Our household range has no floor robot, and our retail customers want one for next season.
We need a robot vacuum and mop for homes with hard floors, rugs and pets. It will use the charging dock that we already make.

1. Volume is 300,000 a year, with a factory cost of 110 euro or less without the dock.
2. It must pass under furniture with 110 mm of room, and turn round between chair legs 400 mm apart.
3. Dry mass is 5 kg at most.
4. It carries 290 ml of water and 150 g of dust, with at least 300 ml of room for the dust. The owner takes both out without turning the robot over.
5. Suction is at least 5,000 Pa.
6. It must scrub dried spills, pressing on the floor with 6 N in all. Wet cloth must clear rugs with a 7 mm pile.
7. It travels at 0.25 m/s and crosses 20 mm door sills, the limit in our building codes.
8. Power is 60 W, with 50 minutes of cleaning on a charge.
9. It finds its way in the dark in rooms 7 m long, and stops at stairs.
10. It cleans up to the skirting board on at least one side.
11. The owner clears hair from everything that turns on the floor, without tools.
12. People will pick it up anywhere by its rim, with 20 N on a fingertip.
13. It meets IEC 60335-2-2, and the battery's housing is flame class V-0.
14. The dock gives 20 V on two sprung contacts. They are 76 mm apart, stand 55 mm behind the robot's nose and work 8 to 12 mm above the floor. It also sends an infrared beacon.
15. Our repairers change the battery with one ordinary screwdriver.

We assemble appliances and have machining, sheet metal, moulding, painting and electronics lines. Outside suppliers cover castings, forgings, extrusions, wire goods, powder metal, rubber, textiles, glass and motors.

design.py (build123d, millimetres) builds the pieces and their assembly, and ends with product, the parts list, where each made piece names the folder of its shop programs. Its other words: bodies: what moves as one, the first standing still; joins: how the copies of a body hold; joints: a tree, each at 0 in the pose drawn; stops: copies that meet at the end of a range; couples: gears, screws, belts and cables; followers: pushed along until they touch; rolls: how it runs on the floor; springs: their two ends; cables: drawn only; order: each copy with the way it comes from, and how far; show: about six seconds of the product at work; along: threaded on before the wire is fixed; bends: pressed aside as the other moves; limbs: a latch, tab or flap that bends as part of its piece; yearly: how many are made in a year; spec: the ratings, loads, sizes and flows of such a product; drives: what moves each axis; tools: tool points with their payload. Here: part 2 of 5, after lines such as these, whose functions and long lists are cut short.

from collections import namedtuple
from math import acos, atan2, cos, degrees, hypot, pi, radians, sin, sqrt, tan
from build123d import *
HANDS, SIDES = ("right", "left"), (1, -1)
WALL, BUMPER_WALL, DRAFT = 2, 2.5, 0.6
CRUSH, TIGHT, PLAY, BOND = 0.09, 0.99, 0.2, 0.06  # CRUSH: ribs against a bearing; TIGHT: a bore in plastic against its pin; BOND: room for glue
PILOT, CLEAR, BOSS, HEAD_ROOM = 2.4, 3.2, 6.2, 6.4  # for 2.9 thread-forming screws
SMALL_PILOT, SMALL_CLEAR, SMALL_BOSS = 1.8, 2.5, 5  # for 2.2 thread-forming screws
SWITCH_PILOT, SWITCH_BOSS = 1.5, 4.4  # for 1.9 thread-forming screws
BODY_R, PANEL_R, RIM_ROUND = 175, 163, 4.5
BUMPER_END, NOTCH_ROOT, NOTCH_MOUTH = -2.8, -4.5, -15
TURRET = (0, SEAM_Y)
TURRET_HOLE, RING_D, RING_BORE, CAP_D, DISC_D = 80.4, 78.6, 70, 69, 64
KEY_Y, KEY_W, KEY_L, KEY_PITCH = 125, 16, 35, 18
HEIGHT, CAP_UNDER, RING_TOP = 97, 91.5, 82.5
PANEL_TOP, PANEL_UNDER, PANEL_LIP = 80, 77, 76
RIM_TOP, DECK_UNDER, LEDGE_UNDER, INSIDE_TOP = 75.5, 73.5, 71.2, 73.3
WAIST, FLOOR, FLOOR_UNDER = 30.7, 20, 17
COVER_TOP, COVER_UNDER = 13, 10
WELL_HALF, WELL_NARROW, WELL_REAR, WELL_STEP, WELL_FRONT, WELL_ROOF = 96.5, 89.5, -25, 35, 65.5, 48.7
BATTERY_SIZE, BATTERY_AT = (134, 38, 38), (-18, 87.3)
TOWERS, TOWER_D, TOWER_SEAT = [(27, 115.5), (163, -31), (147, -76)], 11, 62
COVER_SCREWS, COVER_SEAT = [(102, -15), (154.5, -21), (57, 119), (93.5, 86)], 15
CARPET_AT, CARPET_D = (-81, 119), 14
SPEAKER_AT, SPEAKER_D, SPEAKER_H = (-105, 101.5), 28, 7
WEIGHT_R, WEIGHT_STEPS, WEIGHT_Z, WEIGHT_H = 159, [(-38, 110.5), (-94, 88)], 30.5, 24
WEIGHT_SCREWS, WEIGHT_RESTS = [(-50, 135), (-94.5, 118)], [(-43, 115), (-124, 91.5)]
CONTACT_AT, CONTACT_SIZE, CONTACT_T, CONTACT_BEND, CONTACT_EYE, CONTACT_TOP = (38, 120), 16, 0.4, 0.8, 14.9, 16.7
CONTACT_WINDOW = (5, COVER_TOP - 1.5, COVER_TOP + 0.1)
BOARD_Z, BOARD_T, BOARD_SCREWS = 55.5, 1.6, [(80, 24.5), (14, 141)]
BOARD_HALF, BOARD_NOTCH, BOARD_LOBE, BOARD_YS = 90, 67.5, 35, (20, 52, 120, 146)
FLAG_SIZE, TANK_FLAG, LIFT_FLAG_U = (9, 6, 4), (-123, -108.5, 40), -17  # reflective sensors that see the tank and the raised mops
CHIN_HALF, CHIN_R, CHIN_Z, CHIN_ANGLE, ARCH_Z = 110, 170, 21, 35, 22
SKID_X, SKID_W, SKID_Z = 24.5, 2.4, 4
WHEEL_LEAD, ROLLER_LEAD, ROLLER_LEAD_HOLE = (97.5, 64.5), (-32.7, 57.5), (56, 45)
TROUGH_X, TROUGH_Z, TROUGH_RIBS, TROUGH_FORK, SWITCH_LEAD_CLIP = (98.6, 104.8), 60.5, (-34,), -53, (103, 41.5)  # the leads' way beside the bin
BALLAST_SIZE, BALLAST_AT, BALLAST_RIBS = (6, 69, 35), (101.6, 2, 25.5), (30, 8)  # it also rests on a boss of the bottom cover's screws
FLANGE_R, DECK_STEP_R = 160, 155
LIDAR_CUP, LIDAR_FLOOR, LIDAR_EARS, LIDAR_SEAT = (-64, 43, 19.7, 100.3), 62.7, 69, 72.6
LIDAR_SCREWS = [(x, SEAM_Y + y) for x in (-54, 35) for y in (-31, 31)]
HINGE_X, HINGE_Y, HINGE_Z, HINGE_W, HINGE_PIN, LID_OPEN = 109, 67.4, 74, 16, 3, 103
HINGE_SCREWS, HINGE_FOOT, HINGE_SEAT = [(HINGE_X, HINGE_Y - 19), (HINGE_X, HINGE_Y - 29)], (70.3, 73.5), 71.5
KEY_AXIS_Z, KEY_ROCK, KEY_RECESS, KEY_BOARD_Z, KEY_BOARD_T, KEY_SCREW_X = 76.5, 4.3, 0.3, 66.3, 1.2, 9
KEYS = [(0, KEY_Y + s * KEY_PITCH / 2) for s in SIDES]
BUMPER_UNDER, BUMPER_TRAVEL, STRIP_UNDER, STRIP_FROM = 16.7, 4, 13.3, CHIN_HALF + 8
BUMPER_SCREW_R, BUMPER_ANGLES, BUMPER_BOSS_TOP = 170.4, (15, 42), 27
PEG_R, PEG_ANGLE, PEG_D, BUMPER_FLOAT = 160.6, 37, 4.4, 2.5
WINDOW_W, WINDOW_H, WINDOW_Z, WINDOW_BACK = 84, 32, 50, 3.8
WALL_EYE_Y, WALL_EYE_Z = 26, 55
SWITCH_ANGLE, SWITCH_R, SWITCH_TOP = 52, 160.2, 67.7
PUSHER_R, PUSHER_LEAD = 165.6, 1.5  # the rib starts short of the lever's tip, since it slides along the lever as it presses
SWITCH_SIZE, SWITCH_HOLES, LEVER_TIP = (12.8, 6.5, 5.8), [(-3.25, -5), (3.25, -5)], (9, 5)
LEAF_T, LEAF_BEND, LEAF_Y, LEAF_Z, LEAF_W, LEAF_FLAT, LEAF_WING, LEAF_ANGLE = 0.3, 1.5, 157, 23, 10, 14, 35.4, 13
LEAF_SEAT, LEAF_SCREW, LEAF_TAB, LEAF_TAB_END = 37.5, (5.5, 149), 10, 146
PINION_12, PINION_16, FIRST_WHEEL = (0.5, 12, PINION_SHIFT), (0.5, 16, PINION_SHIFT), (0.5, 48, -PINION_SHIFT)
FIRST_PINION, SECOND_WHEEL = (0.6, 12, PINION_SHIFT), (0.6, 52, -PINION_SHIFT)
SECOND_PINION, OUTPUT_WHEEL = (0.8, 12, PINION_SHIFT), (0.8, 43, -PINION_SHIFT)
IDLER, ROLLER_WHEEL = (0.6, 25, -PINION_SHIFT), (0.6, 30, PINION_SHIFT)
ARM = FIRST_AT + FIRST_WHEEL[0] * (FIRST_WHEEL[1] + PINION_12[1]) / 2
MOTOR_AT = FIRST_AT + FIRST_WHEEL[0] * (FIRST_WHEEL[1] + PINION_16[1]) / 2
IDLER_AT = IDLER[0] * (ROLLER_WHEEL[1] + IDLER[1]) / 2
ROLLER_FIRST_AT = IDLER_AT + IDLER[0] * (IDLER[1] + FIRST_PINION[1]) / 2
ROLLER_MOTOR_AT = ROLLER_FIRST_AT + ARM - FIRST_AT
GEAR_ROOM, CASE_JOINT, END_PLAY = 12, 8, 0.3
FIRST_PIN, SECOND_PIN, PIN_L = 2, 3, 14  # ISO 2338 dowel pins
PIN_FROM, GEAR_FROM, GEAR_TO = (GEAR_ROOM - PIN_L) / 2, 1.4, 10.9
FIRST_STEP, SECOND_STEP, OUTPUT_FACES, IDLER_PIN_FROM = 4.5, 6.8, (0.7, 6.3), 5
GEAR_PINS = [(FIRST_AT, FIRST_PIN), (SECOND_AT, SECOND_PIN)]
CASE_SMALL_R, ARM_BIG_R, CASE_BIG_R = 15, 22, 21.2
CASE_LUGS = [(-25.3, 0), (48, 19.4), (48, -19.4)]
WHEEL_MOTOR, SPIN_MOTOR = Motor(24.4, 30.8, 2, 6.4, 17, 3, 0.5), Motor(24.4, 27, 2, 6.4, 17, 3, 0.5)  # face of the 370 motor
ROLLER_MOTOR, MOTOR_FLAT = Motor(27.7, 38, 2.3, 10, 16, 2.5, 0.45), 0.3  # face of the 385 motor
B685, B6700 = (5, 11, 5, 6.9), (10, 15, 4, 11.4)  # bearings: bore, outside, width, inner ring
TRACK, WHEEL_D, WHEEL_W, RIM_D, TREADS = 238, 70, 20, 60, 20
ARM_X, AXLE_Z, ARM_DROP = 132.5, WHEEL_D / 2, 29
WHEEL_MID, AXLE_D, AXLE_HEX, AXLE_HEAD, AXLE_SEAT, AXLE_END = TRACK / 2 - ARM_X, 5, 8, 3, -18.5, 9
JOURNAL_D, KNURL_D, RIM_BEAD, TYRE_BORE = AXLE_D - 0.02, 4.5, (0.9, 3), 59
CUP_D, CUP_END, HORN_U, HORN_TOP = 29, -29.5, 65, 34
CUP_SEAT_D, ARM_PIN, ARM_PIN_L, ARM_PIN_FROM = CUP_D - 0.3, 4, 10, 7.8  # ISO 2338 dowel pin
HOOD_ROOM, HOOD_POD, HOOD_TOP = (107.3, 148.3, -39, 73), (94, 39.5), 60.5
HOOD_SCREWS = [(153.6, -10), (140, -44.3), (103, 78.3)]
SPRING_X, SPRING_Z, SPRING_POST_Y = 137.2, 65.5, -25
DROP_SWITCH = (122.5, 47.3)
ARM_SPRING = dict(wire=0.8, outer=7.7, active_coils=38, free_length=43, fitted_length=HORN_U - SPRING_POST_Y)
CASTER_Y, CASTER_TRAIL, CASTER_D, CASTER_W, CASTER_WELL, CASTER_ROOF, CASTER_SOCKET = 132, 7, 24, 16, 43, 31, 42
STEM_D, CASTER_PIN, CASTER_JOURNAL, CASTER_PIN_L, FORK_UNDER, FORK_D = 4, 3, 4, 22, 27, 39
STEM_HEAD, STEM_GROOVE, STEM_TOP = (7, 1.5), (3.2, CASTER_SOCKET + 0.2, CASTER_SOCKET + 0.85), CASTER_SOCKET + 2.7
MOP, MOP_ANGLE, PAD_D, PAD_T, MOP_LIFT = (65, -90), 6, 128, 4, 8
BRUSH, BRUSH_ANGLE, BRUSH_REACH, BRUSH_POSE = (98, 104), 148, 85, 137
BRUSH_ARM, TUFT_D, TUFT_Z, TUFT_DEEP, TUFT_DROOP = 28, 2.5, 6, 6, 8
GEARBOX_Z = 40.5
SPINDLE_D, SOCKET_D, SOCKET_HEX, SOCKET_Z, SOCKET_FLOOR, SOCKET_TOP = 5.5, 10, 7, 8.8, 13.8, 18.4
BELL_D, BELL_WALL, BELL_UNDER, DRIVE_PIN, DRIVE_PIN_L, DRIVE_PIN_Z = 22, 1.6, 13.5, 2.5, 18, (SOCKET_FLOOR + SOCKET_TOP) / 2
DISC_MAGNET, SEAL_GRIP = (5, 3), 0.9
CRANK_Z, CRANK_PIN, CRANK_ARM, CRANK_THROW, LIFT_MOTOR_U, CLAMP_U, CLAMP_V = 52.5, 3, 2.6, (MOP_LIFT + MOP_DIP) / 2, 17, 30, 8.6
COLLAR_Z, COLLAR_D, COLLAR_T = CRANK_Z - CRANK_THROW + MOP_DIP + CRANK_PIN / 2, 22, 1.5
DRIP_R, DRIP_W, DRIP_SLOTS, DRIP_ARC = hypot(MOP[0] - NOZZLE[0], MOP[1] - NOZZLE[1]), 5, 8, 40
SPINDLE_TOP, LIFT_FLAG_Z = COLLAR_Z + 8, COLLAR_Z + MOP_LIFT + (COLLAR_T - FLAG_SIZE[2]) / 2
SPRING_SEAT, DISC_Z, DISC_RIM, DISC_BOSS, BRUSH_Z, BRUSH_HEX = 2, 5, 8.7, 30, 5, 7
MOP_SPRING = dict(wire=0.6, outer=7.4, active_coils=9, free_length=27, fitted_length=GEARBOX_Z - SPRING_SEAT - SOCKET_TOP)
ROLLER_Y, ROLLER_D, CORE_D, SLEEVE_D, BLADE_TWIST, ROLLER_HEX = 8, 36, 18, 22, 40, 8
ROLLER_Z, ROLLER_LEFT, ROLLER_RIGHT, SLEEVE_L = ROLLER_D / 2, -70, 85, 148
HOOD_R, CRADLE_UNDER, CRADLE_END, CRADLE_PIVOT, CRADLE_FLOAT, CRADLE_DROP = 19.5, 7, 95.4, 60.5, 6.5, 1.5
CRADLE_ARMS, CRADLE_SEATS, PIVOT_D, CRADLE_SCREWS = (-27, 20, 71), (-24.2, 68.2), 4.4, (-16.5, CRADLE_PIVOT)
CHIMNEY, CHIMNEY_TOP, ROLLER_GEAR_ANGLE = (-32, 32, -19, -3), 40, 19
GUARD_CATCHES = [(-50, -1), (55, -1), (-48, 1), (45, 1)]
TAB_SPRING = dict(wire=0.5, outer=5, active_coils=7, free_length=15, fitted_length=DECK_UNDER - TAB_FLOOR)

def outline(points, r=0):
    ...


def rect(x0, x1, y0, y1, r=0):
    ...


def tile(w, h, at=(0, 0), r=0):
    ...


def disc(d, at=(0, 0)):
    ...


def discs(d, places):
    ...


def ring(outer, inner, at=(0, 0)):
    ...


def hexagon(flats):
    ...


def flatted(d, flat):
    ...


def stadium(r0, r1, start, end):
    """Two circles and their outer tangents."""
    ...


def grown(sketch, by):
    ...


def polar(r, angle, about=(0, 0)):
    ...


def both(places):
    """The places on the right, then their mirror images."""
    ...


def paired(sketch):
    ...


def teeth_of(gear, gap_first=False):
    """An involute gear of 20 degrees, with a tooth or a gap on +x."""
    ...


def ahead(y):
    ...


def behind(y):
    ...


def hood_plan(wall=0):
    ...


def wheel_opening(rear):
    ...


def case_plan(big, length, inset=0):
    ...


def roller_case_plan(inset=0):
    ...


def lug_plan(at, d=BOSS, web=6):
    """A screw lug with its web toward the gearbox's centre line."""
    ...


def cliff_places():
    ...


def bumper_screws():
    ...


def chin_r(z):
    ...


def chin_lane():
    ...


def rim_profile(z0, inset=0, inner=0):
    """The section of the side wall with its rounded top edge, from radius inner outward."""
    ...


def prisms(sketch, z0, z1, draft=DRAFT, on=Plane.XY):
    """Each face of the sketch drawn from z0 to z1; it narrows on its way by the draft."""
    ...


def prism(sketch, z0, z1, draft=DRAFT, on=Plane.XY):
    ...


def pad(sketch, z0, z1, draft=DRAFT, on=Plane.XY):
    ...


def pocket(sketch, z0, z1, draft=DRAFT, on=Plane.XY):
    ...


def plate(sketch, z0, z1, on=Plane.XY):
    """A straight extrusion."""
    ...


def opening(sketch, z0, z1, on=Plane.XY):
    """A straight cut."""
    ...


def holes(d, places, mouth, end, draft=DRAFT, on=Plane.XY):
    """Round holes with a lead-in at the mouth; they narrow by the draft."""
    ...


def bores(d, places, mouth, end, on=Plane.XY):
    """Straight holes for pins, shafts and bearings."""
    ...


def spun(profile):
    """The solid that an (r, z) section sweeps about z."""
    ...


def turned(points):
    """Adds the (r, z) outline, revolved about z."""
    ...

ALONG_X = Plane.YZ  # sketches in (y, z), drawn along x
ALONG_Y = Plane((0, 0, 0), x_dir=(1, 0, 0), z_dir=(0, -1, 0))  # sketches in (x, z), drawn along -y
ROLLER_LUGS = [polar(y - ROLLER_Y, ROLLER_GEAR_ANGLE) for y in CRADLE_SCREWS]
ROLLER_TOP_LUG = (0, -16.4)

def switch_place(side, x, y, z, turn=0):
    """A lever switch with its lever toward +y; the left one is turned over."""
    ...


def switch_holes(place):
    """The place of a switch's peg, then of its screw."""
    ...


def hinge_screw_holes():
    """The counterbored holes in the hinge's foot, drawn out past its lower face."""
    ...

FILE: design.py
def make_lid_hinge():
    """A swan neck with its pins along z; x is forward and y up"""
    low, high = (z - HINGE_Z for z in HINGE_FOOT)
    with BuildPart() as part:
        neck = ring(26.4, 20) & rect(-14, 2, -14, high)
        gusset = outline([(-11, low), (-16, low), (-11, low - 3.4)])
        section = neck + gusset + rect(-1.25, 2, -11, 0) + disc(5.2) + rect(-32.5, -11, low, high)
        for way in SIDES:
            pad(section, 0, way * HINGE_W / 2, 0.9)
        plate(disc(HINGE_PIN), -HINGE_W / 2 - 4, HINGE_W / 2 + 4)
        chamfer(part.edges().group_by(Axis.Z)[0] + part.edges().group_by(Axis.Z)[-1], 0.3)
        plate([rect(y - HINGE_Y - 3, y - HINGE_Y + 3, high - 1, high) for _, y in HINGE_SCREWS], -3, 3)
        add(hinge_screw_holes(), mode=Mode.SUBTRACT)
    return part.part


def make_key_cap():
    """A rocker over two switches."""
    ends = [(0, KEY_Y + s * (KEY_L - KEY_W) / 2) for s in SIDES]
    with BuildPart() as part:
        pad(stadium(KEY_W / 2, KEY_W / 2, *ends), KEY_AXIS_Z, PANEL_TOP)
        fillet(part.edges().group_by(Axis.Z)[-1], 0.6)
        pocket(stadium(KEY_W / 2 - 1.5, KEY_W / 2 - 1.5, *ends), KEY_AXIS_Z, PANEL_TOP - 1.5)
        # stems and pins
        pad(discs(3, KEYS), PANEL_TOP - 1.5, DECK_UNDER)
        for side in SIDES:
            plate(disc(1.8, (KEY_Y, KEY_AXIS_Z)), side * (KEY_W / 2 - 1.2), side * (KEY_W / 2 + 3), ALONG_X)
    return part.part


def make_key_mat():
    """Seals the key holes, and sits on the key board's bosses"""
    with BuildPart() as part:
        plate(tile(30, KEY_PITCH + 10, r=3), 0, 1)
        opening(discs(SMALL_BOSS - 0.2, both([(KEY_SCREW_X, 0)])), 0, 1)
    return part.part


def turret_cone():
    """The room inside the turret's ring and under its cap, out to the pillars' outer faces."""
    return Pos(*TURRET) * spun(outline([(0, RIM_TOP - 3), (RING_BORE / 2 + 0.15, RIM_TOP - 3), (RING_BORE / 2, RING_TOP), (CAP_D / 2, CAP_UNDER),
                                        (0, CAP_UNDER)]))


def make_turret_guard():
    """A cap on four pillars over a ring; its flange covers the lidar's base."""
    flange, well = RIM_TOP - 1.8, LIDAR_EARS + WALL
    with BuildPart() as part:
        plate(grown(rect(*LIDAR_CUP, 6), -0.3), flange, RIM_TOP)
        with Locations(TURRET):
            add(spun(outline([(0, RIM_TOP), (RING_D / 2, RIM_TOP), (RING_D / 2 - 0.1, PANEL_TOP - 1), (RING_BORE / 2 + 2, RING_TOP), (0, RING_TOP)])))
        add(turret_cone(), mode=Mode.SUBTRACT)
        with Locations(TURRET):
            cap = [(0, HEIGHT - 2.5), (CAP_D / 2 - 2.4, HEIGHT - 2.5), (CAP_D / 2 - 2, CAP_UNDER), (CAP_D / 2, CAP_UNDER), (CAP_D / 2 - 0.1, HEIGHT - 2),
                   (DISC_D / 2 + 0.9, HEIGHT),
                   (DISC_D / 2 + 0.1, HEIGHT), (DISC_D / 2 + 0.1, HEIGHT - 0.5), (0, HEIGHT - 0.5)]
            add(spun(outline(cap)))
        for angle in (35, 145, 215, 325):
            add(prism(Pos(*TURRET) * Rot(0, 0, angle) * rect(CAP_D / 2 - 2.3, RING_D / 2, -3.2, 3.2), CAP_UNDER, flange) & turret_cone())
        # screw wells
        plate(discs(9.4, LIDAR_SCREWS), well, flange)
        opening(discs(HEAD_ROOM, LIDAR_SCREWS), LIDAR_SEAT, RIM_TOP)
        opening(discs(CLEAR, LIDAR_SCREWS), well, RIM_TOP)
    return part.part


def make_turret_disc():
    with BuildPart() as part:
        Cylinder(DISC_D / 2, 0.5, align=(Align.CENTER, Align.CENTER, Align.MIN))
    return part.part


def bumper_radius(z):
    return BODY_R - (z - BUMPER_UNDER) * tan(radians(DRAFT))


def bumper_windows():
    """The front window and the wall sensor's, drafted from 20 outside the wall."""
    front = prism(tile(WINDOW_W + 0.7, WINDOW_H + 0.7, (0, WINDOW_Z), 6.2), -BODY_R - 20, -FLANGE_R, on=ALONG_Y)
    return [front, prism(tile(11.4, 7.4, (WALL_EYE_Y, WALL_EYE_Z), 2.2), BODY_R + 20, BODY_R - 6.5, on=ALONG_X)]


def bumper_arch():
    """The bumper's lower edge rises over the chin"""
    right = [(STRIP_FROM, BUMPER_UNDER), (CHIN_HALF + 2, ARCH_Z)]
    return prism(outline(right + [(-x, z) for x, z in right[::-1]]), 0, -200, 0, ALONG_Y)


def make_bumper():
    with BuildPart() as part:
        revolve(Plane.XZ * (rim_profile(BUMPER_UNDER, 0, FLANGE_R) - rim_profile(BUMPER_UNDER, BUMPER_WALL)), Axis.Z)
        pocket(behind(BUMPER_END - 0.6), BUMPER_UNDER, RIM_TOP + 1, -DRAFT)
        opening(paired(outline([(172, BUMPER_END - 1), (FLANGE_R - 1, BUMPER_END - 1), (FLANGE_R - 1, BUMPER_END + 12)])), LEDGE_UNDER, RIM_TOP)
        # sensor windows, screw bosses and the ribs that press the switches
        add(bumper_windows() + [bumper_arch()], mode=Mode.SUBTRACT)
        pad(discs(BOSS, bumper_screws()), BUMPER_BOSS_TOP, BUMPER_UNDER)
        holes(PILOT, bumper_screws(), BUMPER_UNDER, BUMPER_BOSS_TOP - 1.4)
        pushers = [Rot(0, 0, 90 - s * (90 - SWITCH_ANGLE)) * rect(PUSHER_R, BODY_R - 2.2, s * PUSHER_LEAD - 1, s * PUSHER_LEAD + 1) for s in SIDES]
        pad(pushers, DECK_UNDER, SWITCH_TOP - SWITCH_SIZE[2] + 0.7)
    return part.part


def window_band(outer, inner):
    """The layer between two depths under the bumper's skin, as the window lies."""
    upright = Plane((0, -WINDOW_Z, 0), x_dir=(-1, 0, 0), z_dir=(0, 1, 0))
    return upright * spun(outline([(bumper_radius(z) - r, z) for z, r in ((10, outer), (85, outer), (85, inner), (10, inner))]))


def make_sensor_window():
    """A curved pane, flush outside, with a flange that is bonded inside the bumper; z is forward"""
    with BuildPart() as part:
        add(window_band(0, BUMPER_WALL + 0.05) & prism(tile(WINDOW_W, WINDOW_H, r=6), FLANGE_R, BODY_R + 1))
        add(window_band(BUMPER_WALL + 0.05, WINDOW_BACK) & prism(tile(WINDOW_W + 6, WINDOW_H + 6, r=9), FLANGE_R, BODY_R, 0))
    return part.part

def make_bumper_strip(side):
    """Screwed under the bumper's side. Its lozenge rides on a peg of the bottom cover: a push from the side also drives the bumper back"""
    x, y = polar(PEG_R, PEG_ANGLE)
    with BuildPart() as part:
        turned([(DECK_STEP_R + 0.1, STRIP_UNDER), (BODY_R - 1.5, STRIP_UNDER), (BODY_R, BUMPER_UNDER - 1), (BODY_R, BUMPER_UNDER), (DECK_STEP_R, BUMPER_UNDER)])
        waste = behind(BUMPER_END) + rect(-200, STRIP_FROM, -10, 200) + rect(0, 163.5, -10, 22) + rect(0, HOOD_ROOM[1] + WALL, 0, 68)
        pocket(waste, STRIP_UNDER, BUMPER_UNDER + 1)
        opening(discs(CLEAR, bumper_screws()), STRIP_UNDER, BUMPER_UNDER)
        opening(discs(5.8, bumper_screws()), STRIP_UNDER, BUMPER_UNDER - 1.8)
        path = outline([(x, y), (x + BUMPER_FLOAT, y + BUMPER_TRAVEL / 2), (x, y + BUMPER_TRAVEL), (x - BUMPER_FLOAT, y + BUMPER_TRAVEL / 2)])
        pocket(Face(path.outer_wire().offset_2d(PEG_D / 2 + 0.04)), STRIP_UNDER, BUMPER_UNDER + 0.1)
        if side < 0:
            mirror(about=Plane.YZ, mode=Mode.REPLACE)
    return part.part


def make_right_strip():
    return make_bumper_strip(1)


def make_left_strip():
    return make_bumper_strip(-1)


def make_bumper_spring():
    """A leaf with two wings and a tab that is screwed down; it stands as in the robot"""
    def wing(side):
        centre, outer = (LEAF_FLAT, LEAF_Y + LEAF_T + LEAF_BEND), LEAF_BEND + LEAF_T
        bend = ring(2 * outer, 2 * LEAF_BEND, centre) & outline([centre, polar(5, -90, centre), polar(5, LEAF_ANGLE - 90, centre)])
        root = [polar(r, LEAF_ANGLE - 90, centre) for r in (LEAF_BEND, outer)]
        return paired(bend + outline(root + [polar(LEAF_WING, LEAF_ANGLE, at) for at in root[::-1]]))[side < 0]
    knee = (LEAF_Y - LEAF_BEND, LEAF_SEAT - LEAF_BEND)
    with BuildPart() as part:
        plate([rect(-LEAF_FLAT, LEAF_FLAT, LEAF_Y, LEAF_Y + LEAF_T), wing(1), wing(-1)], LEAF_Z, LEAF_Z + LEAF_W)
        bend = ring(2 * (LEAF_BEND + LEAF_T), 2 * LEAF_BEND, knee) & rect(knee[0], 200, knee[1], 200)
        tab = bend + rect(LEAF_TAB_END, knee[0], LEAF_SEAT, LEAF_SEAT + LEAF_T)
        plate(tab + rect(LEAF_Y, LEAF_Y + LEAF_T, LEAF_Z + LEAF_W, knee[1]), -LEAF_TAB, LEAF_TAB, ALONG_X)
        opening(discs(SMALL_CLEAR, both([LEAF_SCREW])), LEAF_SEAT, LEAF_SEAT + LEAF_T)
    return part.part


def make_bottom_cover():
    """Closes the battery bay, and keeps the roller cradle and the bumper in"""
    roller_notch = rect(-WELL_HALF, WELL_HALF, -60, WELL_STEP + 1.5, 3) + rect(-WELL_NARROW, ROLLER_LEFT + 3, 0, WELL_FRONT, 3)
    plan = (disc(2 * PANEL_R) & ahead(WELL_REAR - 1)) - roller_notch - paired(wheel_opening(-60))
    with BuildPart() as part:
        plate(plan, COVER_UNDER, COVER_TOP)
        chamfer([e for e in part.edges().group_by(Axis.Z)[0].filter_by(GeomType.CIRCLE) if e.radius > 100], 1)
        # the chin, and the skids that bring the caster and the roller up to a sill's edge
        low, high, lane = COVER_UNDER, FLOOR_UNDER - 0.2, prism(chin_lane(), 0, FLOOR, 0)
        add(spun(outline([(DECK_STEP_R + 0.5, COVER_TOP), (CHIN_R, COVER_TOP), (CHIN_R, high), (DECK_STEP_R + 0.6, high)])) & lane)
        add(spun(outline([(chin_r(low - 1), low - 1), (BODY_R, low - 1), (BODY_R, high + 1), (chin_r(high + 1), high + 1)])) & lane, mode=Mode.SUBTRACT)
        caster_skid = [(CASTER_Y + 20, low), (CASTER_Y + 10, SKID_Z), (CASTER_Y - 4, SKID_Z), (CASTER_Y - 14, low)]
        roller_skid = [(WELL_STEP + 18, low), (WELL_STEP + 7, SKID_Z + 1), (WELL_STEP + 5, SKID_Z + 1), (WELL_STEP + 2, low)]
        for skid in (caster_skid, roller_skid):
            add([prism(outline(skid), -50, 50, 0, ALONG_X) & rib for rib in prisms(paired(tile(SKID_W, 400, (SKID_X, 0))), low, 0)])
        rib = ring(2 * (DECK_STEP_R - BUMPER_TRAVEL - 1), 2 * (DECK_STEP_R - BUMPER_TRAVEL - 2.6)) & ahead(66)
        pad(rib - disc(CARPET_D + 2, CARPET_AT) - disc(SPEAKER_D, SPEAKER_AT) - disc(22, BRUSH), COVER_TOP, FLOOR_UNDER)
        pad(ring(CASTER_WELL + 3, CASTER_WELL, (0, CASTER_Y)) & disc(2 * (DECK_STEP_R - BUMPER_TRAVEL - 1.5)), COVER_TOP, FLOOR_UNDER)
        opening(disc(CASTER_WELL - 0.6, (0, CASTER_Y)), COVER_UNDER, FLOOR_UNDER)
        # sunk screws
        pad(discs(HEAD_ROOM + 2.6, both(COVER_SCREWS)), COVER_TOP, FLOOR_UNDER)
        pocket(discs(HEAD_ROOM, both(COVER_SCREWS)), COVER_UNDER, COVER_SEAT)
        opening(discs(CLEAR, both(COVER_SCREWS)), COVER_SEAT, FLOOR_UNDER)
        # bumper pegs, the lower seats of the cradle's pivot, and its rests
        pad(discs(PEG_D, both([polar(PEG_R, PEG_ANGLE)])), COVER_TOP, BUMPER_UNDER - 0.2)
        pad([tile(2.4, 8.6, (x, CRADLE_PIVOT)) for x in CRADLE_SEATS], COVER_TOP, ROLLER_Z - 0.1)
        for x in CRADLE_SEATS:
            opening(disc(PIVOT_D + PLAY, (CRADLE_PIVOT, ROLLER_Z)), x - 2, x + 2, ALONG_X)
        rest_arm = CRADLE_PIVOT - WELL_STEP - 2.8
        plate([tile(6, 2.4, (x, WELL_STEP + 4)) for x in CRADLE_ARMS], COVER_TOP, ROLLER_Z - 3 - rest_arm * tan(radians(CRADLE_DROP)))
        # windows, and the bridges with their noses that the charging contacts snap on to
        windows = [place * tile(13, 6, r=1.5) for place in cliff_places()] + [disc(CARPET_D - 2, CARPET_AT), disc(21, BRUSH)]
        windows += [tile(2, CONTACT_SIZE + 0.6, (x + s * (CONTACT_SIZE / 2 + 0.6), y)) for x, y in both([CONTACT_AT]) for s in SIDES]
        pocket(windows, COVER_UNDER, COVER_TOP)
        pocket([place * tile(13.1, 6.1, r=1.5) for place in cliff_places()], FLOOR_UNDER, COVER_TOP)
        for x, y in both([CONTACT_AT]):
            for s in SIDES:
                edge = x + s * (CONTACT_SIZE / 2 - 0.4)
                opening(outline([(edge - s * 0.6, COVER_UNDER), (edge + s * 0.2, COVER_UNDER), (edge + s * 0.2, COVER_UNDER + 0.8)]),
                        -y - CONTACT_SIZE / 2 - 0.2, -y + CONTACT_SIZE / 2 + 0.2, ALONG_Y)
                nose = [(edge, COVER_TOP - 1.3), (edge + s * 0.5, COVER_TOP - 0.3), (edge + s * 0.5, COVER_TOP), (edge, COVER_TOP)]
                plate(outline(nose), -y - CONTACT_WINDOW[0] / 2 + 0.3, -y + CONTACT_WINDOW[0] / 2 - 0.3, ALONG_Y)
        pocket([tile(2.6, length, (SPEAKER_AT[0] + 4.4 * k, SPEAKER_AT[1]), 1) for k, length in zip(range(-2, 3), (12, 18, 20, 18, 12))],
               COVER_UNDER, FLOOR_UNDER)
    return part.part


def make_battery_pad():
    """Presses the pack against the roof of its bay"""
    with BuildPart() as part:
        plate(tile(BATTERY_SIZE[0] - 14, BATTERY_SIZE[1] - 18, r=3), 0, 1.5)
    return part.part


def make_charging_contact():
    """A clip whose legs snap over the noses of a bridge in the bottom cover"""
    half, bend = CONTACT_SIZE / 2 - CONTACT_T, CONTACT_BEND
    with BuildPart() as part:
        section = rect(-half - CONTACT_T, half + CONTACT_T, -CONTACT_T, 12, bend + CONTACT_T) - rect(-half, half, 0, 12, bend)
        plate(section & behind(CONTACT_TOP - COVER_UNDER), -CONTACT_SIZE / 2, CONTACT_SIZE / 2, ALONG_Y)
        window = rect(-CONTACT_WINDOW[0] / 2, CONTACT_WINDOW[0] / 2, *(z - COVER_UNDER for z in CONTACT_WINDOW[1:]))
        opening([disc(1.5, (0, CONTACT_EYE - COVER_UNDER)), window], -CONTACT_SIZE, CONTACT_SIZE, ALONG_X)
    return part.part


def make_counterweight():
    """Keeps the caster down when the tank is full and the mops are raised"""
    plan = (disc(2 * WEIGHT_R) & (Sketch() + [rect(-200, x, y, 200) for x, y in WEIGHT_STEPS])).face()
    with BuildPart() as part:
        plate(plan.fillet_2d(2, plan.vertices()), WEIGHT_Z, WEIGHT_Z + WEIGHT_H)
        opening(discs(3.6, WEIGHT_SCREWS), WEIGHT_Z, WEIGHT_Z + WEIGHT_H)
    return part.part


def make_ballast():
    """Holds the body down on the mops' springs when the tank is nearly empty"""
    thick, length, high = BALLAST_SIZE
    with BuildPart() as part:
        plate(tile(length, high, (0, high / 2), 1), -thick / 2, thick / 2, ALONG_X)
    return part.part


def make_main_board():
    y0, y1, y2, y3 = BOARD_YS
    right = [(BOARD_NOTCH, y0), (BOARD_HALF, y0), (BOARD_HALF, y2), (BOARD_LOBE, y2), (BOARD_LOBE, y3)]
    notch = [(-BOARD_NOTCH, 67), (-62, 67), (-62, 75), (-32, 75), (-32, y1), (BOARD_NOTCH, y1)]  # round the lidar's motor
    with BuildPart() as part:
        plate(outline(right + [(-x, y) for x, y in right[::-1]] + notch, 2), 0, BOARD_T)
        opening(discs(CLEAR, both(BOARD_SCREWS)) + discs(TOWER_D + 0.6, both(TOWERS[:1])), 0, BOARD_T)
    return part.part


def make_key_board():
    with BuildPart() as part:
        plate(rect(-13, 13, -19, 24, 2), 0, KEY_BOARD_T)
        opening(discs(SMALL_CLEAR, both([(KEY_SCREW_X, 0)])), 0, KEY_BOARD_T)
    return part.part


# ---------------------------------------------------------------- gears and gearboxes; teeth, pins and journals are greased

def make_pinion(gear, motor):
    """The flat carries the torque, and retaining compound holds it on the shaft."""
    with BuildPart() as part:
        plate(teeth_of(gear, True), 0.6, 5.1)
        opening(flatted(motor.shaft + 0.04, MOTOR_FLAT), 0, 6)
    return part.part


def make_small_pinion():
    return make_pinion(PINION_12, WHEEL_MOTOR)


def make_roller_pinion():
    return make_pinion(PINION_12, ROLLER_MOTOR)


def make_large_pinion():
    return make_pinion(PINION_16, SPIN_MOTOR)


def make_first_gear():
    with BuildPart() as part:
        plate(teeth_of(FIRST_WHEEL), GEAR_FROM, FIRST_STEP)
        plate(teeth_of(FIRST_PINION, True), FIRST_STEP, GEAR_TO)
        opening(ring(18.5, 5.5), GEAR_FROM, GEAR_FROM + 1.2)
        bores(FIRST_PIN + PLAY, [(0, 0)], GEAR_FROM, GEAR_TO)
    return part.part


def make_second_gear():
    with BuildPart() as part:
        plate(teeth_of(SECOND_PINION, True), GEAR_FROM, SECOND_STEP)
        plate(teeth_of(SECOND_WHEEL), SECOND_STEP, GEAR_TO)
        opening(ring(25, 7), SECOND_STEP + WALL, GEAR_TO)
        bores(SECOND_PIN + PLAY, [(0, 0)], GEAR_TO, GEAR_FROM)
    return part.part


def output_wheel(hub, hollow=1):
    """The last wheel of a train, webbed from one of its faces."""
    plate(teeth_of(OUTPUT_WHEEL), *OUTPUT_FACES)
    pocket(ring(27, hub), OUTPUT_FACES[hollow], OUTPUT_FACES[1 - hollow] + (2.2 if hollow else -2.2))


def make_wheel_gear():
    with BuildPart() as part:
        output_wheel(10)
        plate(disc(10), OUTPUT_FACES[1], AXLE_END)
        plate(disc(B685[3]), 0, OUTPUT_FACES[0])
        bores(KNURL_D * TIGHT, [(0, 0)], 0, AXLE_END)
    return part.part


def upright_hub(hollow=1):
    """The hub of an upright output gear: a seat for its 6700 bearing above, a plain journal below."""
    output_wheel(B6700[3], hollow)
    holder = [(0, -4), (B6700[0] / 2 - 0.3, -4), (B6700[0] / 2 + 0.02, -3.7), (B6700[0] / 2 + 0.02, 0), (B6700[3] / 2, 0), (B6700[3] / 2, OUTPUT_FACES[1]),
              (B6700[3] / 2 - 0.1, GEAR_ROOM - END_PLAY), (0, GEAR_ROOM - END_PLAY)]
    turned(holder)


def make_mop_gear():
    """Its bell drives the spindle's cross pin in two long slots, far enough out for the pad to float under torque."""
    roof, mouth, slot = GEAR_ROOM + WALL, GEARBOX_Z - BELL_UNDER, DRIVE_PIN + 2 * PLAY + 0.1
    with BuildPart() as part:
        upright_hub(0)
        pad(disc(BELL_D), GEAR_ROOM - END_PLAY, mouth)
        ribs = [tile(BELL_D, 1.4, (0, s * (slot / 2 + 0.7))) for s in SIDES] + [tile(1.4, BELL_D)]
        pocket(disc(BELL_D - 2 * BELL_WALL + 0.1) - ribs + disc(SOCKET_D + 2 * PLAY + 0.1), mouth, roof)
        pocket(disc(8), roof, SPRING_SEAT)
        bores(SPINDLE_D + PLAY, [(0, 0)], SPRING_SEAT, -4)
    return part.part


def make_brush_gear():
    end = GEARBOX_Z - BRUSH_Z - WALL
    with BuildPart() as part:
        upright_hub()
        pad(disc(SOCKET_D), GEAR_ROOM - END_PLAY, end - 5)
        pad(Rot(0, 0, BRUSH_ANGLE - BRUSH_POSE) * hexagon(BRUSH_HEX), end - 5, end)
        opening(ring(9, BRUSH_HEX - 0.7), end - 5, end - 3.9)  # the brush's hub snaps in here
        pocket(disc(6), -4, end - 8.5)
        pocket(disc(PILOT), end, end - 6)
    return part.part


def gear_tray(plan, room, motor, motor_at, pins, lugs, lug_hole):
    """The deep half of a gearbox: plate, rim, screw bosses, motor face and pin holes."""
    pad(plan + [lug_plan(at) for at in lugs], -WALL, CASE_JOINT)
    pocket(room, CASE_JOINT, 0)
    holes(lug_hole, lugs, CASE_JOINT, -WALL)
    opening([disc(motor.boss + 0.1, (motor_at, 0))] + discs(motor.thread + PLAY, [(motor_at, s * motor.screws / 2) for s in SIDES]), -WALL, 0)
    for at, d in pins:
        plate(disc(d + 2.6, (at, 0)), 0, GEAR_FROM - END_PLAY)
        bores(d * TIGHT, [(at, 0)], GEAR_FROM - END_PLAY, PIN_FROM)


def gear_lid(plan, room, pins, lugs):
    """The shallow half of a gearbox, with its lugs on the joint so that the screw heads lie low."""
    pad([lug_plan(at) for at in lugs], CASE_JOINT, CASE_JOINT + WALL)
    pad(plan, CASE_JOINT, GEAR_ROOM + WALL)
    pocket(room, CASE_JOINT, GEAR_ROOM)
    opening(discs(CLEAR, lugs), CASE_JOINT, CASE_JOINT + WALL)
    for at, d in pins:
        plate(disc(d + 2.6, (at, 0)), GEAR_TO + END_PLAY, GEAR_ROOM)
        bores(d * TIGHT, [(at, 0)], GEAR_TO + END_PLAY, PIN_FROM + PIN_L + 0.1)


def bearing_seat(bearing, mouth, way):
    """A bore with six crush ribs, which take up the moulding's scatter."""
    end, ribs = mouth + way * bearing[2], [Rot(0, 0, 60 * k) * tile(40, 1.2) for k in range(3)]
    bores(bearing[1] - CRUSH, [(0, 0)], mouth, end)
    opening(ring(bearing[1] + 0.3, bearing[1] - 1) - ribs, mouth, end)


def make_wheel_arm(side):
    """Gear case and swing arm: it pivots on the end of its motor cup and on its cover's pin, and its horn takes the spring and trips the switch."""
    horn = rect(HORN_U, HORN_U + 3, side * 9.5, side * HORN_TOP)
    with BuildPart() as part:
        pad(horn - disc(2 * CASE_SMALL_R - 1, (ARM, 0)), -WALL, CASE_JOINT)
        gear_tray(case_plan(ARM_BIG_R, ARM), case_plan(ARM_BIG_R, ARM, WALL), WHEEL_MOTOR, ARM, GEAR_PINS, CASE_LUGS, PILOT)
        pad(disc(CUP_D, (ARM, 0)), -WALL, CUP_END)
        pad(horn, -WALL, -13.5)
        pocket(disc(WHEEL_MOTOR.d + 1, (ARM, 0)), CUP_END, -WALL)
        pocket(tile(5, 1.4, (HORN_U + 1.5, side * (SPRING_Z - AXLE_Z - 3.3))), CASE_JOINT, SPRING_X - ARM_X - 0.6)
        # axle boss for two 685 bearings, and the outer ring of the labyrinth
        pad(disc(B685[1] + 4.4), -WALL, -14)
        pad(ring(24.4, 21.2), -WALL, -8)
        pocket(disc(B685[1] - 1.4), 0, -14)
        bearing_seat(B685, 0, -1)
        bearing_seat(B685, -14, 1)
    return part.part


def make_right_arm():
    return make_wheel_arm(1)


def make_left_arm():
    return make_wheel_arm(-1)


def make_arm_cover():
    """It holds the arm's outer pivot pin."""
    with BuildPart() as part:
        gear_lid(case_plan(ARM_BIG_R, ARM), case_plan(ARM_BIG_R, ARM, WALL), GEAR_PINS, CASE_LUGS)
        pad(disc(ARM_PIN + 4, (ARM, 0)), GEAR_ROOM, ARM_PIN_FROM - 1.2)
        bores(ARM_PIN * TIGHT, [(ARM, 0)], GEAR_ROOM + WALL, ARM_PIN_FROM)
    return part.part


def make_upright_case(lift):
    with BuildPart() as part:
        gear_tray(case_plan(CASE_BIG_R, MOTOR_AT), case_plan(CASE_BIG_R, MOTOR_AT, WALL), SPIN_MOTOR, MOTOR_AT, GEAR_PINS, CASE_LUGS, CLEAR)
        pad(disc(B6700[1] + 4), -WALL, -5.3)
        opening(disc(B6700[1] - 1.6), -5.3, 0)
        bearing_seat(B6700, 0, -1)
        if lift:  # bed and clamp bosses of the N20 gearmotor, and the block that stops it and its crank
            bosses, crank = [(CLAMP_U, s * CLAMP_V) for s in SIDES], GEARBOX_Z - CRANK_Z
            pad([tile(1.6, 11, (u, 0)) for u in (18.5, 25.5, 37)], -WALL, crank + 5)
            pad([tile(1.6, 2.4, (LIFT_MOTOR_U + 24.9, s * 3.2)) for s in SIDES], -WALL, crank + 2.5)
            pad(rect(LIFT_MOTOR_U - 4.4, LIFT_MOTOR_U - 0.1, -CRANK_ARM - 4, -CRANK_ARM), -WALL, crank + CRANK_ARM)
            pad(discs(SMALL_BOSS + 0.2, bosses), -WALL, crank - 5)
            pocket(discs(2.6, bosses), 0, crank + 2)
            holes(SMALL_PILOT, bosses, crank - 5, crank + 2)
            stand = tile(7, 1.9, (LIFT_FLAG_U + 0.5, 0)) + tile(1.9, FLAG_SIZE[1], (LIFT_FLAG_U, 0))  # of the sensor that sees the raised collar
            pad(stand, -WALL, GEARBOX_Z - LIFT_FLAG_Z)
    return part.part


def make_mop_case():
    return make_upright_case(True)


def make_brush_case():
    return make_upright_case(False)


def make_upright_base(journal):
    with BuildPart() as part:
        gear_lid(case_plan(CASE_BIG_R, MOTOR_AT), case_plan(CASE_BIG_R, MOTOR_AT, WALL), GEAR_PINS, CASE_LUGS)
        bores(journal + PLAY, [(0, 0)], GEAR_ROOM, GEAR_ROOM + WALL)
    return part.part


def make_mop_base():
    return make_upright_base(BELL_D)


def make_brush_base():
    return make_upright_base(SOCKET_D)


def make_roller_case():
    with BuildPart() as part:
        pad(lug_plan(ROLLER_LUGS[0], web=13), -WALL, CASE_JOINT)
        gear_tray(roller_case_plan(), roller_case_plan(WALL), ROLLER_MOTOR, ROLLER_MOTOR_AT, [(ROLLER_FIRST_AT, FIRST_PIN)],
                  ROLLER_LUGS + [ROLLER_TOP_LUG], PILOT)
        holes(CLEAR, ROLLER_LUGS, CASE_JOINT, -WALL)
        plate(disc(B6700[1] + 4), 0, 3)
        opening(disc(B6700[1] - 1.6), -WALL, 3)
        bearing_seat(B6700, 3, -1)
        pad(tile(1.6, 4, (IDLER_AT - 2.7, 0)), 0, FIRST_STEP + 0.5)  # keeps the idler on its pin
    return part.part


def make_roller_cover():
    with BuildPart() as part:
        pad(lug_plan(ROLLER_LUGS[0], web=13), CASE_JOINT, CASE_JOINT + WALL)
        gear_lid(roller_case_plan(), roller_case_plan(WALL), [(ROLLER_FIRST_AT, FIRST_PIN)], ROLLER_LUGS + [ROLLER_TOP_LUG])
        pad(disc(SECOND_PIN + 4, (IDLER_AT, 0)), GEAR_ROOM + WALL, IDLER_PIN_FROM + PIN_L + 1.2)
        bores(SECOND_PIN * TIGHT, [(IDLER_AT, 0)], GEAR_ROOM, IDLER_PIN_FROM + PIN_L)
        pad(disc(4), GEAR_ROOM, 8)
    return part.part


def make_idler():
    with BuildPart() as part:
        plate(teeth_of(IDLER), FIRST_STEP + 0.8, GEAR_ROOM - END_PLAY)
        pocket(ring(10.4, 7), FIRST_STEP, 7.5)
        bores(SECOND_PIN + PLAY, [(0, 0)], GEAR_ROOM - END_PLAY, FIRST_STEP)
    return part.part


def make_roller_gear():
    """Its hexagon stub drives the roller, and tapers so that the roller tilts off it."""
    with BuildPart() as part:
        plate(teeth_of(ROLLER_WHEEL), 6, GEAR_ROOM - END_PLAY)
        pocket(ring(13.4, 7.6), GEAR_ROOM - END_PLAY, 8.2)
        turned([(0, -4.5), (B6700[0] / 2 - 0.1, -4.5), (B6700[0] / 2 + 0.02, -1), (B6700[0] / 2 + 0.02, 3), (B6700[3] / 2, 3), (B6700[3] / 2, 6), (0, 6)])
        loft([Pos(0, 0, z) * hexagon(ROLLER_HEX - less) for z, less in ((-4.5, 0), (-7, 0.1), (-12, 1.6))], ruled=True)
        pocket(disc(4), -12, 6)
        bores(4 + PLAY, [(0, 0)], GEAR_ROOM - END_PLAY, 7.5)
    return part.part


# ---------------------------------------------------------------- wheels

def wheel_keys(d):
    return discs(d, [polar(RIM_D / 2 - 0.4, 36 * k + 18) for k in range(10)])


def make_wheel():
    web, outer, inner = AXLE_SEAT + WALL, WHEEL_MID + WHEEL_W / 2, WHEEL_MID - WHEEL_W / 2
    with BuildPart() as part:
        rim = disc(RIM_D) + wheel_keys(3)
        pad(rim, WHEEL_MID, outer)
        pad(rim, WHEEL_MID, inner)
        for way in SIDES:  # the bead that holds the tyre sideways
            pad(disc(RIM_D + 2 * RIM_BEAD[0]), WHEEL_MID, WHEEL_MID + way * RIM_BEAD[1] / 2, 3)
        pocket(disc(RIM_D - 4), outer, web)
        pocket(disc(RIM_D - 4), inner, AXLE_SEAT)
        # openings through which a finger pulls out the hair behind the web
        opening(ring(54, 26) - [Rot(0, 0, 72 * k + 18) * rect(12, 28, -3, 3) for k in range(5)], AXLE_SEAT, web)
        pad(disc(13), AXLE_SEAT, inner + 1)
        with PolarLocations(0, 5, 18):
            pad(rect(6, RIM_D / 2 - 1.5, -0.7, 0.7), AXLE_SEAT, inner + 1.5)
        pocket(hexagon(AXLE_HEX + 0.15), inner + 1, AXLE_SEAT)
        pad(ring(19.9, 16.5), web, -5, 1)  # runs in the arm's labyrinth
        plate(disc(B685[3]), web, -14)
        bores(AXLE_D + 0.05, [(0, 0)], AXLE_SEAT, -14)
    return part.part


def make_tyre():
    """Two staggered rows of blocks; it is stretched over the rim and its bead."""
    with BuildPart() as part:
        for way in SIDES:
            blocks = [Rot(0, 0, 360 * (k + (way > 0) / 2) / TREADS) * rect(RIM_D / 2, WHEEL_D, -3.7, 3.7) for k in range(TREADS)]
            plate((disc(WHEEL_D - 5) + blocks) & disc(WHEEL_D), 0, way * WHEEL_W / 2)
        opening(disc(TYRE_BORE) + wheel_keys(2.7), -WHEEL_W / 2, WHEEL_W / 2)
        opening(disc(TYRE_BORE + 2 * RIM_BEAD[0] + 0.4), -RIM_BEAD[1] / 2, RIM_BEAD[1] / 2)
    return part.part


def make_axle():
    """Its hexagon head drives the wheel. Its knurled end is stepped down to pass the bearings, and is pressed into the gear."""
    with BuildPart() as part:
        plate(hexagon(AXLE_HEX), AXLE_SEAT - AXLE_HEAD, AXLE_SEAT)
        turned([(0, AXLE_SEAT), (JOURNAL_D / 2, AXLE_SEAT), (JOURNAL_D / 2, -0.3), (KNURL_D / 2, 0), (KNURL_D / 2, AXLE_END - 0.5),
                (KNURL_D / 2 - 0.5, AXLE_END), (0, AXLE_END)])
    return part.part


def horn_stop():
    """Where the horn meets the hood's roof at full drop."""
    a, lead = radians(ARM_DROP), HORN_U - ARM
    return ARM + lead * cos(a) - (HOOD_TOP - AXLE_Z - lead * sin(a)) * tan(a)


def arm_pin_slot():
    """Through the hood's outer wall, open downward for the chassis's tongue; a sketch in (y, z)."""
    r = ARM_PIN / 2 + 0.05
    return disc(2 * r, (ARM, AXLE_Z)) + outline([(ARM - r, AXLE_Z), (ARM + r, AXLE_Z), (ARM + r + 0.3, FLOOR), (ARM - r - 0.3, FLOOR)])


def make_wheel_hood(side):
    roof, hump = HOOD_TOP - WALL, (HOOD_ROOM[0], ARM_X - 1, -33, 33)
    with BuildPart() as part:
        pad(hood_plan(WALL), FLOOR, HOOD_TOP)
        pad([stadium(BOSS / 2, BOSS / 2, at, polar(5, inward, at)) for at, inward in zip(HOOD_SCREWS, (180, 90, -90))], FLOOR, FLOOR + 9)
        add(prism(grown(rect(*hump), WALL), FLOOR, INSIDE_TOP) & prism(disc(WHEEL_D + 6.6, (0, AXLE_Z)), 90, 150, 0, ALONG_X)
            & prism(disc(400), roof, INSIDE_TOP, 0))
        pocket(hood_plan(), FLOOR, roof)
        add(prism(rect(*hump), FLOOR, INSIDE_TOP) & prism(disc(WHEEL_D + 3, (0, AXLE_Z)), 90, 150, 0, ALONG_X), mode=Mode.SUBTRACT)
        holes(PILOT, HOOD_SCREWS, FLOOR, FLOOR + 9)
        # a fork with a thrust shoulder over the cup's end, a slot over the pin, and the arm's upper stop
        end = ARM_X + CUP_END - PLAY
        pad(rect(end - 1.5, end + 2.8, HOOD_POD[1] - 0.5, HOOD_ROOM[3] + 0.5), roof, AXLE_Z)
        opening(disc(CUP_SEAT_D, (ARM, AXLE_Z)), end, end + 3, ALONG_X)
        opening(disc(WHEEL_MOTOR.d + 1.4, (ARM, AXLE_Z)), end - 2, end, ALONG_X)
        pad(rect(ARM_X + GEAR_ROOM + WALL - 0.05, HOOD_ROOM[1] + 0.5, ARM - 4.5, ARM + 4.5), roof, AXLE_Z - 5)
        opening(arm_pin_slot(), ARM_X + GEAR_ROOM, HOOD_ROOM[1] + 2 * WALL, ALONG_X)
        plate(rect(ARM_X, ARM_X + 7, -1, 1), AXLE_Z + ARM_BIG_R, roof)
        # horn slot, a slot that passes the lead's plug, spring post and switch seat
        opening([rect(118, ARM_X + CASE_JOINT + 0.8, horn_stop(), HORN_U + 4.5), tile(6, 11, WHEEL_LEAD, 1)], roof, HOOD_TOP)
        pad(rect(SPRING_X - 2, SPRING_X + 2, SPRING_POST_Y - 4, SPRING_POST_Y, 1), HOOD_TOP, SPRING_Z + 4)
        # fences keep the leads from the horn and the spring, and the fan's air from the front; a clip holds the switch's lead
        x0, x1, y0, _ = HOOD_ROOM
        fence = rect(x0 - 1.4, x1 + 1.4, y0 - 1.4, 30, 2.4) - rect(x0 + 0.2, x1 + 2, y0 + 0.2, 31, 1)
        pad(fence & rect(x0 - 2, x1 - 0.5, y0 - 2, 26), HOOD_TOP, INSIDE_TOP - 0.3)
        pad(rect(x1 - 2, x1 - 0.4, 20, HORN_U), HOOD_TOP, LEDGE_UNDER - 1)
        pad([Pos(*SWITCH_LEAD_CLIP) * Rot(0, 0, 50) * jaw for jaw in paired(rect(1.05, 2.6, -1.2, 1.2))], HOOD_TOP, HOOD_TOP + 6)
        peg, screw = switch_holes(switch_place(1, *DROP_SWITCH, HOOD_TOP))
        plate(disc(1.85, peg), HOOD_TOP, HOOD_TOP + 3)
        plate(disc(SWITCH_BOSS, screw), HOOD_TOP - 4.5, roof)
        holes(SWITCH_PILOT, [screw], HOOD_TOP, HOOD_TOP - 4.5)
        if side < 0:
            mirror(about=Plane.YZ, mode=Mode.REPLACE)
    return part.part


def make_right_hood():
    return make_wheel_hood(1)


def make_left_hood():
    return make_wheel_hood(-1)


def make_spring(wire, outer, fitted_length, **_):
    with BuildPart() as part:
        plate(ring(outer, outer - 2 * wire), 0, fitted_length)
    return part.part


def make_arm_spring():
    return make_spring(**ARM_SPRING)


def make_mop_spring():
    return make_spring(**MOP_SPRING)


def make_tab_spring():
    return make_spring(**TAB_SPRING)

def caster_jaw():
    """The seat of the wheel's pin, open downward, with the slit that frees a barbed prong ahead of it; a sketch in (y, z)."""
    r = CASTER_PIN / 2
    mouth = outline([(-r, 0), (-r - 0.1, -2.5), (-r - 0.8, -4.2), (r + 0.3, -4.2), (r - 0.6, -1.9), (r - 0.6, 0)])
    return Pos(-CASTER_TRAIL, CASTER_D / 2) * (disc(CASTER_PIN + 0.02) + mouth + rect(r - 0.9, r, 0.3, 5))


def make_caster_fork():
    """The wheel and its pin pull out of it by hand, for cleaning. Its origin is on the floor under the stem."""
    cheek, low, prong = CASTER_W / 2 + 0.4, CASTER_D / 2 - 4, CASTER_PIN / 2 + 1.4 - CASTER_TRAIL
    with BuildPart() as part:
        plate(disc(FORK_D), FORK_UNDER, FORK_UNDER + WALL)
        plate(disc(9), FORK_UNDER + WALL, CASTER_ROOF)
        side_view = outline([(-15, FORK_UNDER), (7, FORK_UNDER), (prong + 0.2, FORK_UNDER - 6), (prong, low), (-4.2 - CASTER_TRAIL, low)])
        for side in SIDES:
            add(prism(rect(side * cheek, side * (cheek + 2.8), -20, 20), FORK_UNDER, 0) & prism(side_view, -20, 20, 0, ALONG_X))
        opening(caster_jaw(), -20, 20, ALONG_X)
        bores(STEM_D * TIGHT, [(0, 0)], FORK_UNDER, CASTER_ROOF)
    return part.part


def caster_pin_profile():
    r, end, big, step = CASTER_PIN / 2, CASTER_PIN_L / 2, CASTER_JOURNAL / 2, CASTER_W / 2 + 0.35
    half = [(big, step), (r, step), (r, end - 0.3), (r - 0.3, end), (0, end)]
    return [(u, -z) for u, z in half[::-1]] + half


def make_caster_pin():
    """Its shoulders keep it between the fork's cheeks."""
    with BuildPart() as part:
        turned(caster_pin_profile())
    return part.part


def make_caster_wheel():
    with BuildPart() as part:
        Sphere(CASTER_D / 2)
        Box(CASTER_D, CASTER_D, CASTER_W, mode=Mode.INTERSECT)
        for way in SIDES:
            pocket(ring(CASTER_D - 8.5, 8), way * CASTER_W / 2, way * 1.2)
        bores(CASTER_JOURNAL + PLAY, [(0, 0)], CASTER_W / 2, -CASTER_W / 2)
    return part.part


def make_caster_stem():
    """Grooved for a DIN 6799 3.2 clip."""
    with BuildPart() as part:
        plate(disc(STEM_HEAD[0]), FORK_UNDER - STEM_HEAD[1], FORK_UNDER)
        plate(disc(STEM_D), FORK_UNDER, STEM_TOP)
        chamfer(part.edges().sort_by(Axis.Z)[-1], 0.3)
        opening(ring(STEM_D + 1, STEM_GROOVE[0]), *STEM_GROOVE[1:])
    return part.part


# ---------------------------------------------------------------- mops and side brush

def make_mop_spindle():
    """A stem that slides in the gear, a socket for the disc with the hole for the drive pin, and an M4 end for the collar."""
    with BuildPart() as part:
        plate(disc(SOCKET_D), SOCKET_Z, SOCKET_TOP)
        chamfer(part.edges().filter_by(GeomType.CIRCLE), 0.4)
        opening(hexagon(SOCKET_HEX), SOCKET_Z, SOCKET_FLOOR)
        opening(disc(DRIVE_PIN, (0, DRIVE_PIN_Z)), -SOCKET_D, SOCKET_D, ALONG_X)
        plate(disc(SPINDLE_D), SOCKET_TOP, COLLAR_Z)
        plate(disc(4), COLLAR_Z, SPINDLE_TOP)
    return part.part


def make_lift_collar():
    with BuildPart() as part:
        plate(ring(COLLAR_D, 4.2), 0, COLLAR_T)
    return part.part


def make_lift_crank():
    """On the N20's flatted shaft, along z from its face. The arm meets the case's block when down, and the tail when up."""
    with BuildPart() as part:
        arms = [stadium(CRANK_ARM, CRANK_ARM, (0, 0), end) for end in ((CRANK_THROW, 0), (0, CRANK_THROW))]
        pad(disc(7) + arms, 0.7, 5)
        pad(disc(CRANK_PIN + 0.06, (CRANK_THROW, 0)), 5, 11.5)
        opening(flatted(3.04, 0.5), 0, 5)
    return part.part


def make_lift_clamp():
    with BuildPart() as part:
        plate(tile(8, 2 * CLAMP_V + 8, r=2), 0, 1)
        opening(discs(SMALL_CLEAR, [(0, s * CLAMP_V) for s in SIDES]), 0, 1)
    return part.part


def drip_slots(z0, z1, wider=0):
    """Arcs whose outer wall leans outward on its way down, so that the spin drives the water on to the pad."""
    inner, outer = DRIP_R - DRIP_W / 2 - wider, DRIP_R + DRIP_W / 2 + wider
    arc = Solid.revolve(Plane.XZ * outline([(inner - 0.1, z0), (outer + 0.3 * (z1 - z0), z0), (outer, z1), (inner, z1)]), DRIP_ARC, Axis.Z)
    return [Rot(0, 0, 360 * (k + 0.5) / DRIP_SLOTS - DRIP_ARC / 2) * arc for k in range(DRIP_SLOTS)]


def make_mop_disc():
    """Water drips through its slots on to the pad. Its sunk middle centres the pad, and clears the gear's bell when it is raised."""
    top, rim, low = DISC_Z + 2.5, DISC_RIM, 1.5
    with BuildPart() as part:
        plate(disc(PAD_D - 6), DISC_Z, top)
        plate([ring(2 * DRIP_R + DRIP_W + 4, 2 * DRIP_R + DRIP_W - 0.2), ring(2 * DRIP_R - DRIP_W + 0.2, 2 * DRIP_R - DRIP_W - 2.8)], top, rim)
        plate([Rot(0, 0, 360 * k / DRIP_SLOTS) * rect(17, DRIP_R - DRIP_W / 2 - 1, -0.6, 0.6) for k in range(DRIP_SLOTS)], top, rim)
        add(drip_slots(DISC_Z, rim), mode=Mode.SUBTRACT)
        pad(disc(DISC_BOSS), DISC_Z, low)
        pocket(disc(DISC_BOSS - 4), top, low + WALL)
        pad(disc(SOCKET_D - 1), low + WALL, SOCKET_Z - 0.2)
        pad(hexagon(SOCKET_HEX - 0.1), SOCKET_Z - 0.2, SOCKET_FLOOR)
        opening(disc(DISC_MAGNET[0] + BOND), SOCKET_FLOOR - DISC_MAGNET[1], SOCKET_FLOOR)
        pocket(disc(4), low, SOCKET_FLOOR - DISC_MAGNET[1] - 1.5)
    return part.part


def make_mop_pad():
    with BuildPart() as part:
        plate(ring(PAD_D, DISC_BOSS - 0.4), 0, PAD_T)
    return part.part


def make_seal(shaft):
    """A wiper on the drafted shaft. It is glued by its outer half, so that its lip is free to bend."""
    with BuildPart() as part:
        plate(ring(shaft + 8, shaft - SEAL_GRIP), 0, 1)
    return part.part


def make_mop_seal():
    return make_seal(BELL_D)


def make_brush_seal():
    return make_seal(SOCKET_D)


def tuft_plane(angle=0):
    """The mouth of a tuft's hole, with z pointing into the arm."""
    return Plane(Rot(0, 0, angle) * Pos(BRUSH_ARM, 0, TUFT_Z) * Rot(0, TUFT_DROOP - 90, 0))


def make_brush_hub(drilled=True):
    """Two arms, each with a tuft stapled into its end. Two fingers of its socket snap into the drive's groove."""
    under, top = TUFT_Z - 2, BRUSH_Z + 7
    with BuildPart() as part:
        pad(disc(18), under, top)
        with PolarLocations(0, 2):
            pad(outline([(6, -4.5), (BRUSH_ARM, -2.4), (BRUSH_ARM, 2.4), (6, 4.5)]), under, under + 4.8)
            pocket(outline([(10, -2.3), (BRUSH_ARM - 8, -1.3), (BRUSH_ARM - 8, 1.3), (10, 2.3)]), under, under + 3)
        pocket(ring(15, 11.4), top, under + WALL)
        pocket(hexagon(BRUSH_HEX + 0.2), top, BRUSH_Z + WALL)
        # slits free the fingers, and windows under their noses let the mould's core through
        slits = rect(-2.2, 2.2, 3.2, 7) - rect(-1.5, 1.5, 3, 5)
        pocket([Rot(0, 0, turn) * slits for turn in (0, 180)], top, under + WALL)
        opening([tile(3.4, 1, (0, s * 3.1)) for s in SIDES], under, BRUSH_Z + WALL)
        nose = [(4.2, top - 0.1), (3.65, top - 0.1), (3.25, top - 0.5), (3.25, top - 0.7), (3.65, top - 1.1), (4.2, top - 1.1)]
        plate([outline([(s * y, z) for y, z in nose]) for s in SIDES], -1.4, 1.4, ALONG_X)
        for angle in (0, 180) if drilled else ():
            opening(disc(TUFT_D), -1, TUFT_DEEP, tuft_plane(angle))
    return part.part


# ---------------------------------------------------------------- main roller

def make_cradle():
    """The floating hood over the roller, with its chimney and pivot bar."""
    left, y, out = ROLLER_LEFT - WALL, ROLLER_Y, HOOD_R + WALL
    with BuildPart() as part:
        shell = rect(left - 5, ROLLER_RIGHT + WALL, y - out, y + out)
        cap_box = rect(ROLLER_RIGHT, CRADLE_END, y - 10.3, y + 10.3)
        add(prism(shell, ROLLER_Z, 50) & prism(disc(2 * out, (y, ROLLER_Z)), -100, 100, 0, ALONG_X))
        pad(cap_box, ROLLER_Z, ROLLER_Z + 10.2)
        pad(rect(*CHIMNEY, 2), ROLLER_Z, CHIMNEY_TOP)
        pad(shell + cap_box + rect(*CHIMNEY, 2), ROLLER_Z, CRADLE_UNDER)
        bead = [Pos(0, 0, CHIMNEY_TOP - drop) * (grown(rect(*CHIMNEY, 2), by) & behind(CHIMNEY[3] - 2.5)) for by, drop in ((0.25, 0.8), (0.25, 0.5), (-0.3, 0))]
        loft(bead, ruled=True)  # the boot's cuff snaps over it
        # pivot bar, arms, gearbox bosses and the ledges that the guard catches on
        plate(disc(PIVOT_D, (CRADLE_PIVOT, ROLLER_Z)), left, CRADLE_ARMS[-1], ALONG_X)
        plate([tile(2.2, CRADLE_PIVOT - y - HOOD_R, (x, (CRADLE_PIVOT + y + HOOD_R) / 2 + 1)) for x in CRADLE_ARMS], ROLLER_Z - 3, ROLLER_Z + 3)
        plate([disc(BOSS, (at, ROLLER_Z)) for at in CRADLE_SCREWS] + [tile(5, 3, (CRADLE_SCREWS[0] + 2, ROLLER_Z))], left, left + 10, ALONG_X)
        plate([tile(10, 2, (x, y + way * (out - 0.2))) for x, way in GUARD_CATCHES], ROLLER_Z - 2, ROLLER_Z)
        opening(rect(left - 6, left, -50, 100), 0, 60)
        holes(PILOT, [(at, ROLLER_Z) for at in CRADLE_SCREWS], left, left + 8.5, on=ALONG_X)
        # roller chamber, suction passage, and the pocket of the bearing cap
        chamber = rect(ROLLER_LEFT - 0.2, ROLLER_RIGHT + 0.2, y - HOOD_R - 0.12, y + HOOD_R + 0.12)
        add(prism(chamber, CRADLE_UNDER, 50) & prism(disc(2 * HOOD_R, (y, ROLLER_Z)) + tile(50, 2 * (ROLLER_Z - 5), (y, 5)), -100, 100, 0, ALONG_X),
            mode=Mode.SUBTRACT)
        pocket(grown(rect(*CHIMNEY, 2), -1.5), CRADLE_UNDER, CHIMNEY_TOP + 1)
        pocket(rect(ROLLER_RIGHT + 1.7, CRADLE_END - 1.6, y - 8.3, y + 8.3), CRADLE_UNDER, ROLLER_Z + 8)
        for x, d in ((ROLLER_LEFT - 1, 11), (ROLLER_RIGHT + 1, 7.6)):
            opening(disc(d, (y, ROLLER_Z)) + outline([(y - d / 2, ROLLER_Z), (y + d / 2, ROLLER_Z), (y + d / 2 + 0.3, CRADLE_UNDER),
                (y - d / 2 - 0.3, CRADLE_UNDER)]), x - 1.6, x + 1.6, ALONG_X)
    return part.part
